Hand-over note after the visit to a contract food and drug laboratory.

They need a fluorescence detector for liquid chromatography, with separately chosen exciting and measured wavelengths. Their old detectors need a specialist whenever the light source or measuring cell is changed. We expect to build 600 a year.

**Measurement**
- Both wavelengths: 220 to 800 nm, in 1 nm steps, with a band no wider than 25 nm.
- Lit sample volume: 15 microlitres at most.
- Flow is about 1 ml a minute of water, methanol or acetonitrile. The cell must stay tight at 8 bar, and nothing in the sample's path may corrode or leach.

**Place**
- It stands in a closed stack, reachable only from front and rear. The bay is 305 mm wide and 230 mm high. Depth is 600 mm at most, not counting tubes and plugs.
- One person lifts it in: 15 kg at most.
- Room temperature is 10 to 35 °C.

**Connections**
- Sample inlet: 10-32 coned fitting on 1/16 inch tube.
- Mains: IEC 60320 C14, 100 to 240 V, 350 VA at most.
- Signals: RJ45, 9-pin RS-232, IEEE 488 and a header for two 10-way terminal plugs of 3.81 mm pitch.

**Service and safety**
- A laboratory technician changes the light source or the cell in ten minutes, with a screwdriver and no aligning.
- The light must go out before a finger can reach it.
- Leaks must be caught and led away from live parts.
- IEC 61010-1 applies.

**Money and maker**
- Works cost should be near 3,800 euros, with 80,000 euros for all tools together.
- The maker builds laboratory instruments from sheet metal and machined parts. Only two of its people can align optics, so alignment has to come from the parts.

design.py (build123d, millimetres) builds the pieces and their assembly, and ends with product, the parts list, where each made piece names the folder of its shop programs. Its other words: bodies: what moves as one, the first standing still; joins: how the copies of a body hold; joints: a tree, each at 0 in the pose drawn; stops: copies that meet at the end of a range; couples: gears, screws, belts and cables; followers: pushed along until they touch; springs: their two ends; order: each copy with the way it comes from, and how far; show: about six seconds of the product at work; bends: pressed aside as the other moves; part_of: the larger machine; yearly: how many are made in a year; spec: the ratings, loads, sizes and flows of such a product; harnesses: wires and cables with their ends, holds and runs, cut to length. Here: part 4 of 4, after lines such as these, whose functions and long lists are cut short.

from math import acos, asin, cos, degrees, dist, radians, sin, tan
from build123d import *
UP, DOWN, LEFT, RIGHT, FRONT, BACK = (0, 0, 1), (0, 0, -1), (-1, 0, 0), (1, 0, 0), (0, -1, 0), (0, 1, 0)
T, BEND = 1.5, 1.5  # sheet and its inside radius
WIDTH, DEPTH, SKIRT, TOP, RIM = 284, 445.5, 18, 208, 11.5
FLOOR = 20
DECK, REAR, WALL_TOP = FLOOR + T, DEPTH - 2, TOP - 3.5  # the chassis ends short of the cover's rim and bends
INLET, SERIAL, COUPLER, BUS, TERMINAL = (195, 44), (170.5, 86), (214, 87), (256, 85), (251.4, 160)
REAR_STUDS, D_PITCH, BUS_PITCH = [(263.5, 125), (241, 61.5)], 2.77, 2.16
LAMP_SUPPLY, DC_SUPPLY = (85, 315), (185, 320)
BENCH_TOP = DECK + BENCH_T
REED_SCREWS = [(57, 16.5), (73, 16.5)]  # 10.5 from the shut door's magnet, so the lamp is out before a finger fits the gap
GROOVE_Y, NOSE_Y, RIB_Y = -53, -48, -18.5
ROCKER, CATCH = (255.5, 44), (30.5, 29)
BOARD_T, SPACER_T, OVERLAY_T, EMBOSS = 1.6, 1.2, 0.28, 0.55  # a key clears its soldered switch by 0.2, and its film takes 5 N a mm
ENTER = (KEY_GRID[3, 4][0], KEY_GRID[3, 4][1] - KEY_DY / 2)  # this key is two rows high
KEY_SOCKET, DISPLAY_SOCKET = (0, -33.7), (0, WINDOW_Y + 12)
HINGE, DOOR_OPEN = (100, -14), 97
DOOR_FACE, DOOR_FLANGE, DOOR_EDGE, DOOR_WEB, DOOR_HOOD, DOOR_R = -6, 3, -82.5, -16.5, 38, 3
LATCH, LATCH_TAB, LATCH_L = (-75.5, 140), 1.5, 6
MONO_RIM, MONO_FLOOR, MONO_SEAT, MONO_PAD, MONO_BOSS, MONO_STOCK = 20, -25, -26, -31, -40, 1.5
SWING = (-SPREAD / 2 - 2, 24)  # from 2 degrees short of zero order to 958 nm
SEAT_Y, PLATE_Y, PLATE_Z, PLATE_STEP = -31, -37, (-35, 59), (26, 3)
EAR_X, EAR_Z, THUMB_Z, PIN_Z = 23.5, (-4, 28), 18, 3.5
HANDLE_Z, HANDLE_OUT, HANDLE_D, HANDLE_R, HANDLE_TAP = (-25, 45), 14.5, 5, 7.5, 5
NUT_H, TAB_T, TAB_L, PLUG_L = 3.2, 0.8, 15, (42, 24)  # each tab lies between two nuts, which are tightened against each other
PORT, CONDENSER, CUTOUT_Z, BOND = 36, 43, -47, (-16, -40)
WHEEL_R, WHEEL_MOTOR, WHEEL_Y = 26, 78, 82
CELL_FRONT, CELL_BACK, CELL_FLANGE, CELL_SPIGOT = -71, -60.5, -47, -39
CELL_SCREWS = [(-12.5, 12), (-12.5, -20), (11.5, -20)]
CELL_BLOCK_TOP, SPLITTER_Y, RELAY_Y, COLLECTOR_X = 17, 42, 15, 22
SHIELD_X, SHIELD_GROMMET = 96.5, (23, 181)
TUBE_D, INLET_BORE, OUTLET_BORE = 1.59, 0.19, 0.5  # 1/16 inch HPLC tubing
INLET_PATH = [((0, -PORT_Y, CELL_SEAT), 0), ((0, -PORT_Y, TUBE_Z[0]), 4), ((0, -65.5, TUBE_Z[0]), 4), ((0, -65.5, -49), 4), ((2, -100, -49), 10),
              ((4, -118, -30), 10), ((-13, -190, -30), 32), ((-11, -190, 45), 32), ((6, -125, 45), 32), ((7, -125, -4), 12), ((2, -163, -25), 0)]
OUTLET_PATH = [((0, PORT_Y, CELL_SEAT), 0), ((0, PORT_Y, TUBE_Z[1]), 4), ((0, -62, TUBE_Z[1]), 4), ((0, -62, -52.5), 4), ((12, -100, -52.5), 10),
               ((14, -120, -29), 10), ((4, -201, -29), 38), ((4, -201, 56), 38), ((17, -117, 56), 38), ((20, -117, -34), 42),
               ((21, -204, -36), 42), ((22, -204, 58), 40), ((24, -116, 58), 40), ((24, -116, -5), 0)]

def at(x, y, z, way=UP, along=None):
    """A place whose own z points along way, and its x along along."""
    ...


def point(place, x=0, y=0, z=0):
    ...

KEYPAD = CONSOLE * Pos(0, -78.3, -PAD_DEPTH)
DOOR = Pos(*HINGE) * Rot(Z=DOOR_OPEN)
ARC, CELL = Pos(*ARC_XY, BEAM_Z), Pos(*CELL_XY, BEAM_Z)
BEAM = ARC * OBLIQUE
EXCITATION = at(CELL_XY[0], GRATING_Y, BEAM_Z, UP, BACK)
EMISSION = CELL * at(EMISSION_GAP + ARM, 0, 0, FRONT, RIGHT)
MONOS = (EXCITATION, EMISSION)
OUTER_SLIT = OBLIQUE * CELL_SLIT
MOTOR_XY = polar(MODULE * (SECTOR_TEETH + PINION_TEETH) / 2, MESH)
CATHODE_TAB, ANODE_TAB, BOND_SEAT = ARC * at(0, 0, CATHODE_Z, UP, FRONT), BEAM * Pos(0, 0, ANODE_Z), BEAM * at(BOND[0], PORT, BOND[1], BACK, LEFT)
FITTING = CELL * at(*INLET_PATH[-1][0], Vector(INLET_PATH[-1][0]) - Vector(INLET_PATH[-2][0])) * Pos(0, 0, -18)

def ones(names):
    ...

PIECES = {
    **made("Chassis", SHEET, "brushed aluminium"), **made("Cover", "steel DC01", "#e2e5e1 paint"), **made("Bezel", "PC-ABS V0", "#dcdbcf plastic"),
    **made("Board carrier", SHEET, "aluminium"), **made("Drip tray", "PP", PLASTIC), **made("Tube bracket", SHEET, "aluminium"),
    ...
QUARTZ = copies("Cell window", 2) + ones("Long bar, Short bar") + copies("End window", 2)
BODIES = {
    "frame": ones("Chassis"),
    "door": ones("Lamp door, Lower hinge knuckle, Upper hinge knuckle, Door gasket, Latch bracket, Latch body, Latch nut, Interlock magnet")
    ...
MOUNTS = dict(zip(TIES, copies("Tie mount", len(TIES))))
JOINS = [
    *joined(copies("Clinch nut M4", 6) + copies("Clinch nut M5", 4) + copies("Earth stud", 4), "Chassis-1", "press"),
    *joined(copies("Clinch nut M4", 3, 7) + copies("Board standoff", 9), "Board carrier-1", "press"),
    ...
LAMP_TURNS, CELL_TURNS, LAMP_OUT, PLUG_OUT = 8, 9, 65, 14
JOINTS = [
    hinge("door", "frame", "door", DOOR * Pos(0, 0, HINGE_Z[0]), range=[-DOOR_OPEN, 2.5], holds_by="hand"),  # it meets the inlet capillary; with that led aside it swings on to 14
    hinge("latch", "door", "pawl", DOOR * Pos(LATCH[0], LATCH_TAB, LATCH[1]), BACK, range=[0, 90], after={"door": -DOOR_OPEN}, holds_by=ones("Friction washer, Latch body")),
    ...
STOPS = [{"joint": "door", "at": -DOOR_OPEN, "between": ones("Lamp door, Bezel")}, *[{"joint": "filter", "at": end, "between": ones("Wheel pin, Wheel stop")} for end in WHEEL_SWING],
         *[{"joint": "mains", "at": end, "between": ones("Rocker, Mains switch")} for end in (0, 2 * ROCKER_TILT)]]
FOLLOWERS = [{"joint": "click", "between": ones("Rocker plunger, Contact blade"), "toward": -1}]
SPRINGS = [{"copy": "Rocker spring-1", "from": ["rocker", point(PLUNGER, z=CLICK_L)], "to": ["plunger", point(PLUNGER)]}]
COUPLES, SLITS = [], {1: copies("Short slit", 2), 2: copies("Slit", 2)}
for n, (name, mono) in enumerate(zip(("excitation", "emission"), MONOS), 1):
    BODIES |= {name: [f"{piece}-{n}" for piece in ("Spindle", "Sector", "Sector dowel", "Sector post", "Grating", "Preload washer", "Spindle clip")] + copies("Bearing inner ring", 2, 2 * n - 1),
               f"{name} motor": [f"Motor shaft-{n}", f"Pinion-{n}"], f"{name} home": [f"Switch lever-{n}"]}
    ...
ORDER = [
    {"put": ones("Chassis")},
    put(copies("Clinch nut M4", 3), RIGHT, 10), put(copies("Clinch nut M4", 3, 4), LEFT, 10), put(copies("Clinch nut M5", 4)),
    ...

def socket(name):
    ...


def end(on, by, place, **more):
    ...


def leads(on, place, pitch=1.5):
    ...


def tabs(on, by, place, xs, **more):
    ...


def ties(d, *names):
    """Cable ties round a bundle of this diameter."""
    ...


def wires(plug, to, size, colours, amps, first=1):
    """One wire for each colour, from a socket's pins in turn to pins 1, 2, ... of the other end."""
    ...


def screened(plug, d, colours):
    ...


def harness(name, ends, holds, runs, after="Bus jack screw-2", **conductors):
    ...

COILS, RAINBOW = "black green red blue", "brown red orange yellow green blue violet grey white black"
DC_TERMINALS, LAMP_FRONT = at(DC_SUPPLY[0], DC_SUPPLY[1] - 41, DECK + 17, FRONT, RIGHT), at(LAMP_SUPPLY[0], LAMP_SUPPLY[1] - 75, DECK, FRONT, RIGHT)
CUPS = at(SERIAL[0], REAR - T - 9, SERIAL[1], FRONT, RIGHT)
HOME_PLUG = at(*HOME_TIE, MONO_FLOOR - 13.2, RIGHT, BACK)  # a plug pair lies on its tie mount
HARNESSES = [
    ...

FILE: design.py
    harness("Bench",
            {**{name: socket(name) for name in ("excitation", "emission", "filter", "interlock")},
             "motor 1": leads("Grating motor-1", EXCITATION * at(MOTOR_XY[0] + 17.5, MOTOR_XY[1], MONO_PAD - 23, RIGHT, BACK)),
             "motor 2": leads("Grating motor-2", EMISSION * at(MOTOR_XY[0], MOTOR_XY[1] - 17.5, MONO_PAD - 23, FRONT, RIGHT)),
             "motor 3": leads("Wheel motor-1", BEAM * at(-WHEEL_R, WHEEL_MOTOR - 23, -10, DOWN, RIGHT)),
             **{f"home {n}": end(MOUNTS[f"home {n}"], "Micro-Fit 2", mono * HOME_PLUG * Rot(X=180), mates=f"Home {n}.plug") for n, mono in enumerate(MONOS, 1)},
             "reed": leads("Reed switch-1", at(REED_SCREWS[0][0] + 22.3, REED_SCREWS[0][1] - 7, BENCH_TOP + 3, RIGHT, BACK), 4),
             "cutout": tabs("Thermal cut-out-1", "spade 6.3", BEAM * at(0, PORT + 20, CUTOUT_Z, BACK, RIGHT), (-4, 4))},
            {"board": {"at": (226, 240, 72), "along": BACK}, **ties(5, "drives 1"), **ties(4, "drives 2", "drives 3"), **ties(2, "bench")},
            [["excitation", 95, "board"], ["emission", 70, "board"], ["filter", 45, "board"], ["interlock", 50, "board"],
             ["board", 90, "drives 1", 90, (190, 152, 30), "drives 2", 90, "drives 3", 85, "bench", 100, (97, 50, 33), (96, 15, 33), "reed"],
             ["drives 1", 120, "motor 2"], ["drives 1", 180, (200, 125, 90), (200, 105, 146), "home 2"],
             ["drives 2", 60, "motor 1"], ["drives 3", 65, "home 1"],
             ["drives 3", 125, point(BEAM, -48, 85, -65), point(BEAM, -42, 58, -50), "motor 3"], ["drives 3", 80, "cutout"]],
            wires=[*wires("excitation", "motor 1", "AWG26", COILS, 0.5), *wires("emission", "motor 2", "AWG26", COILS, 0.5), *wires("filter", "motor 3", "AWG26", COILS, 0.2),
                   *wires("excitation", "home 1", "AWG26", "white black", 0.001, 5), *wires("emission", "home 2", "AWG26", "white black", 0.001, 5),
                   ["+5V", "interlock.1", "reed.1", "AWG24 black", 0.01], ["DOOR", "reed.2", "cutout.1", "AWG24 black", 0.01], ["INTERLOCK", "interlock.2", "cutout.2", "AWG24 yellow", 0.01]]),
    harness("Lamp control", {"lamp": socket("lamp"), "igniter": end("Lamp supply-1", "JST PH 4", at(LAMP_SUPPLY[0] + 45, 378, 72, RIGHT), row=BACK)}, {},
            [{"via": ["lamp", 130, "igniter"], "cover": "twisted"}], wires=wires("lamp", "igniter", "AWG26", "yellow white green black", 0.01)),
    # Both lamp leads pull off the cartridge; the anode's is silicone cable for 25 kV
    harness("Anode lead", {"supply": leads("Lamp supply-1", at(LAMP_SUPPLY[0] + 13, 255, DECK + 60)),
                           "lamp": end("Lamp tab-2", "spade 6.3", ANODE_TAB * at(PLUG_L[1], 0, TAB_T / 2, RIGHT), drawn="Anode plug-1")}, ties(4.6, "anode", "shield"),
            [["supply", 95, (98, 250, 125), "anode", 170, "shield", 155, (127, 42, 186), (120, 19, 183), (SHIELD_X, *SHIELD_GROMMET), "lamp"]], "@lamp",
            wires=[["ANODE", "supply.1", "lamp.1", "AWG12 silicone blue", 7.5]]),
    harness("Cathode lead", {"supply": leads("Lamp supply-1", LAMP_FRONT * Pos(-30, 30, -3)),
                             "lamp": end("Lamp tab-1", "spade 6.3", CATHODE_TAB * at(PLUG_L[0], 0, TAB_T / 2, RIGHT), drawn="Cathode plug-1")}, ties(2.3, "cathode"),
            [["supply", 110, "cathode", 265, (9, 100, 75), (9, 30, 75), (14, 8, 62), (28, -6, 56), (44, -12, 58), "lamp"]], "@lamp", wires=[["CATHODE", "supply.1", "lamp.1", "AWG18 silicone blue", 7.5]]),
    harness("Detectors",
            {"photomultiplier": socket("photomultiplier"), "photodiode": socket("photodiode"),
             "photomultiplier lead": leads("Photomultiplier-1", EMISSION * OUTER_SLIT * at(0, -11, 45, FRONT, UP)),
             "photodiode lead": end("Photodiode-1", "solder", CELL * Pos(0, SPLITTER_Y, CELL_BLOCK_TOP + 1), row=RIGHT, pitch=5)},
            {"board": {"at": (200, 245, 172), "along": (1, 1, 0)}, **ties(6, "detectors")},
            [["photomultiplier", 65, "board", 135, "detectors", 105, "photomultiplier lead"], ["photodiode", 75, "board"], ["detectors", 90, (126, 104, 158), "photodiode lead"]],
            cables=[screened("photomultiplier", 4, "red black white yellow blue"), screened("photodiode", 2.5, "white black")]),
    harness("Front panel",
            {"keys": socket("keys"), "display": socket("display"), "keypad": {"board": "Key board-1", "ref": "J1"},
             "screen": end("Display-1", "JST PH 7", KEYPAD * at(*DISPLAY_SOCKET, -13.6, DOWN), row=RIGHT)},
            {"board": {"at": (228, 285, 180), "along": BACK}, **ties(4, "front")},
            [["keys", 90, "board"], ["display", 55, "board"], {"via": ["board", 240, "front"], "cover": "braid"}, ["front", 75, "screen"], ["front", 145, (228, 10, 140), (218, -8, 95), "keypad"]],
            wires=wires("keys", "keypad", "AWG28", RAINBOW, 0.001) + wires("display", "screen", "AWG28", "red black white yellow green blue grey", 0.06)),
    harness("Serial", {"serial": socket("serial"), "port": end("Serial socket-1", "solder", CUPS, pins={str(pin): point(CUPS, D_PITCH * (pin - 3)) for pin in (2, 3, 5)})}, {},
            [{"via": ["serial", 120, (225, 408, 105), (180, 405, 98), "port"], "cover": "twisted"}],
            wires=[[net, f"serial.{n}", f"port.{pin}", f"AWG26 {colour}", 0.01] for n, net, pin, colour in ((1, "LINE_OUT", 2, "red"), (2, "LINE_IN", 3, "white"), (3, "GND", 5, "black"))]),
    harness("Network", {"jack": {"board": "Control board-1", "ref": "J21", "out": FRONT}, "port": end("Network coupler-1", "RJ45", at(COUPLER[0], REAR - T - 22, COUPLER[1] - 1.5, FRONT), row=RIGHT)}, {},
            [["jack", 300, (232, 200, 138), (205, 235, 130), (210, 340, 95), "port"]], cables=[{"kind": "Cat6 patch cable", "d": 4, "from": "jack", "to": "port"}]),
]


# ---- Use

def act(name, joint, grip, place, by, *curve, hold="Chassis-1", kind="joint"):
    return {"act": name, kind: joint, "from": curve[0][0], "to": curve[-1][0], "grip": grip, "at": point(place), "hold": hold, "by": by, "curve": curve, "source": "worked"}


DOOR_SEAL = ones("Door gasket, Lamp block")  # the shut door squeezes the gasket by 30% on the block's fin
DOOR_DRAG = ["grease in the hinges", DOOR_SEAL]
ACTS = [
    act("fitting nut", "fitting", "Fitting nut-1", FITTING * Pos(0, 0, 2), [ones("Fitting nut, Fitting ferrule")], (2160, 5), (270, 10), (0, 500), hold="Inlet capillary-1"),  # the last turn with a spanner
    act("switch on", "mains", "Rocker-1", Pos(ROCKER[0] + 9, GROOVE_Y - 5.5, ROCKER[1]), ["Rocker spring-1", ones("Rocker plunger, Contact blade")],
        (0, 5), (7, 4.2), (10, 1), (13, -1.8), (19.5, -2.5), (20, 2)),
    act("key press", "finger", "Overlay-1", KEYPAD * Pos(*ENTER, BOARD_T + SPACER_T + OVERLAY_T + EMBOSS), ["the bought switch's snap dome, under the embossed film"],
        (0, 0), (0.2, 1), (0.37, 3.5), (0.41, 3.1), (0.45, 3.9), kind="mate"),
    act("turn latch with screwdriver", "latch", "Latch shaft-1", DOOR * Pos(LATCH[0], LATCH_TAB - 7, LATCH[1]),
        ["Friction washer-1", ones("Friction washer, Latch body"), ones("Latch shaft, Latch body")], (90, 100), (85, 90), (20, 90), (0, 87)),
    act("open door", "door", "Lamp door-1", DOOR * Pos(DOOR_EDGE + 17, -26, DOOR_HOOD + T / 2), DOOR_DRAG, (-DOOR_OPEN, -1.4), (-90, 0.3), (0, 0.3)),
    *[act(f"unplug {pole.lower()}", f"{pole.lower()} plug", f"{pole} plug-1", tab * Pos(length - 3, 0, TAB_T / 2), ["the bought receptacle's spring"], (0, 20), (2, 12), (8, 8), (9, 0), (PLUG_OUT, 0), hold="Cartridge plate-1")
      for pole, tab, length in zip(("Cathode", "Anode"), (CATHODE_TAB, ANODE_TAB), PLUG_L)],
    act("undo lamp screw", "lamp screw 2", "Thumb screw-2", ARC * Pos(EAR_X, PLATE_Y - 8, THUMB_Z), [["Thumb screw-2", "Lamp block-1"], "the preload of its thread"], (0, 250), (30, 10), (360 * LAMP_TURNS, 5)),
    act("draw lamp", "lamp", "Handle-1", ARC * Pos(0, PLATE_Y - HANDLE_OUT, sum(HANDLE_Z) / 2), [ones("Cartridge plate, Guide pin"), "its weight"], (0, 2), (14, 2), (LAMP_OUT, 1)),
    act("shut door", "door", "Lamp door-1", DOOR * Pos(DOOR_EDGE + 15, DOOR_FACE, 180), DOOR_DRAG, (0, 0.3), (-90, 0.3), (-DOOR_OPEN, 2)),
    act("undo cell screw", "cell screw 1", "Cell screw-1", CELL * Pos(CELL_SCREWS[0][0], CELL_FRONT - 4, CELL_SCREWS[0][1]), [["Cell screw-1", "Cell block-1"], "the preload of its thread"], (0, 300), (30, 10), (360 * CELL_TURNS, 5)),
    act("draw cell", "cell", "Cell plate-1", CELL * Pos(2.5, (CELL_FRONT + CELL_BACK) / 2, -5), [ones("Cell plate, Cell block")], (0, 0.1), (8, 0.1), (72, 0.05)),
    act("lift", "bench", "Chassis-1", Pos(10, DEPTH / 2, FLOOR), ["its weight"], (0, 0), (1, 110), (100, 110), kind="mate"),
]
SPEC = {
    "volts": 230, "watts": 280, "bar": 10, "range_c": [4, 40], "grams": 12700, "mates": [["Fitting nut-1", "10-32 fitting"]], "meets": ["water", "methanol", "acetonitrile"],
    "wetted": ones("Inlet capillary, Outlet capillary, Cell arm, Cell gasket") + QUARTZ,
    "flows": [{"of": "water", "bar": 10, "bore": INLET_BORE, **{mouth: tuple((CELL * Pos(Vector(path[-1][0]) * 0.98 + Vector(path[-2][0]) * 0.02)).position) for mouth, path in (("in", INLET_PATH), ("out", OUTLET_PATH))}}],
    "work": [{"drive": f"{name} motor", "by": "motor", "out": name, "travel": SWING[1] - SWING[0], "newtons": 75, "rated": 100} for name in ("excitation", "emission")],
    "acts": ACTS,
}

product = {
    "name": "HPLC fluorescence detector",
    "yearly": 600,
    "part_of": "HPLC system",
    "pieces": PIECES,
    "bodies": BODIES,
    "joins": JOINS,
    "joints": JOINTS,
    "stops": STOPS,
    "couples": COUPLES,
    "followers": FOLLOWERS,
    "springs": SPRINGS,
    "bends": [DOOR_SEAL],
    "order": ORDER,
    "harnesses": HARNESSES,
    "spec": SPEC,
    "show": [{"move": {"door": -DOOR_OPEN}, "seconds": 1.2}, {"move": {"latch": 90}, "seconds": 0.5}, {"move": {"mains": 20}, "seconds": 0.3}, {"light": True, "seconds": 0.5},
             {"move": {"fan 1": 1440, "fan 2": 1440, "fan 3": 1440, "lamp fan": 1440, "filter": -90, "excitation motor": 150, "emission motor": 200}, "seconds": 2, "steady": True},
             {"move": {"latch": 0, "mains": 0}, "seconds": 0.5}, {"move": {"door": 0}, "seconds": 1}],
}
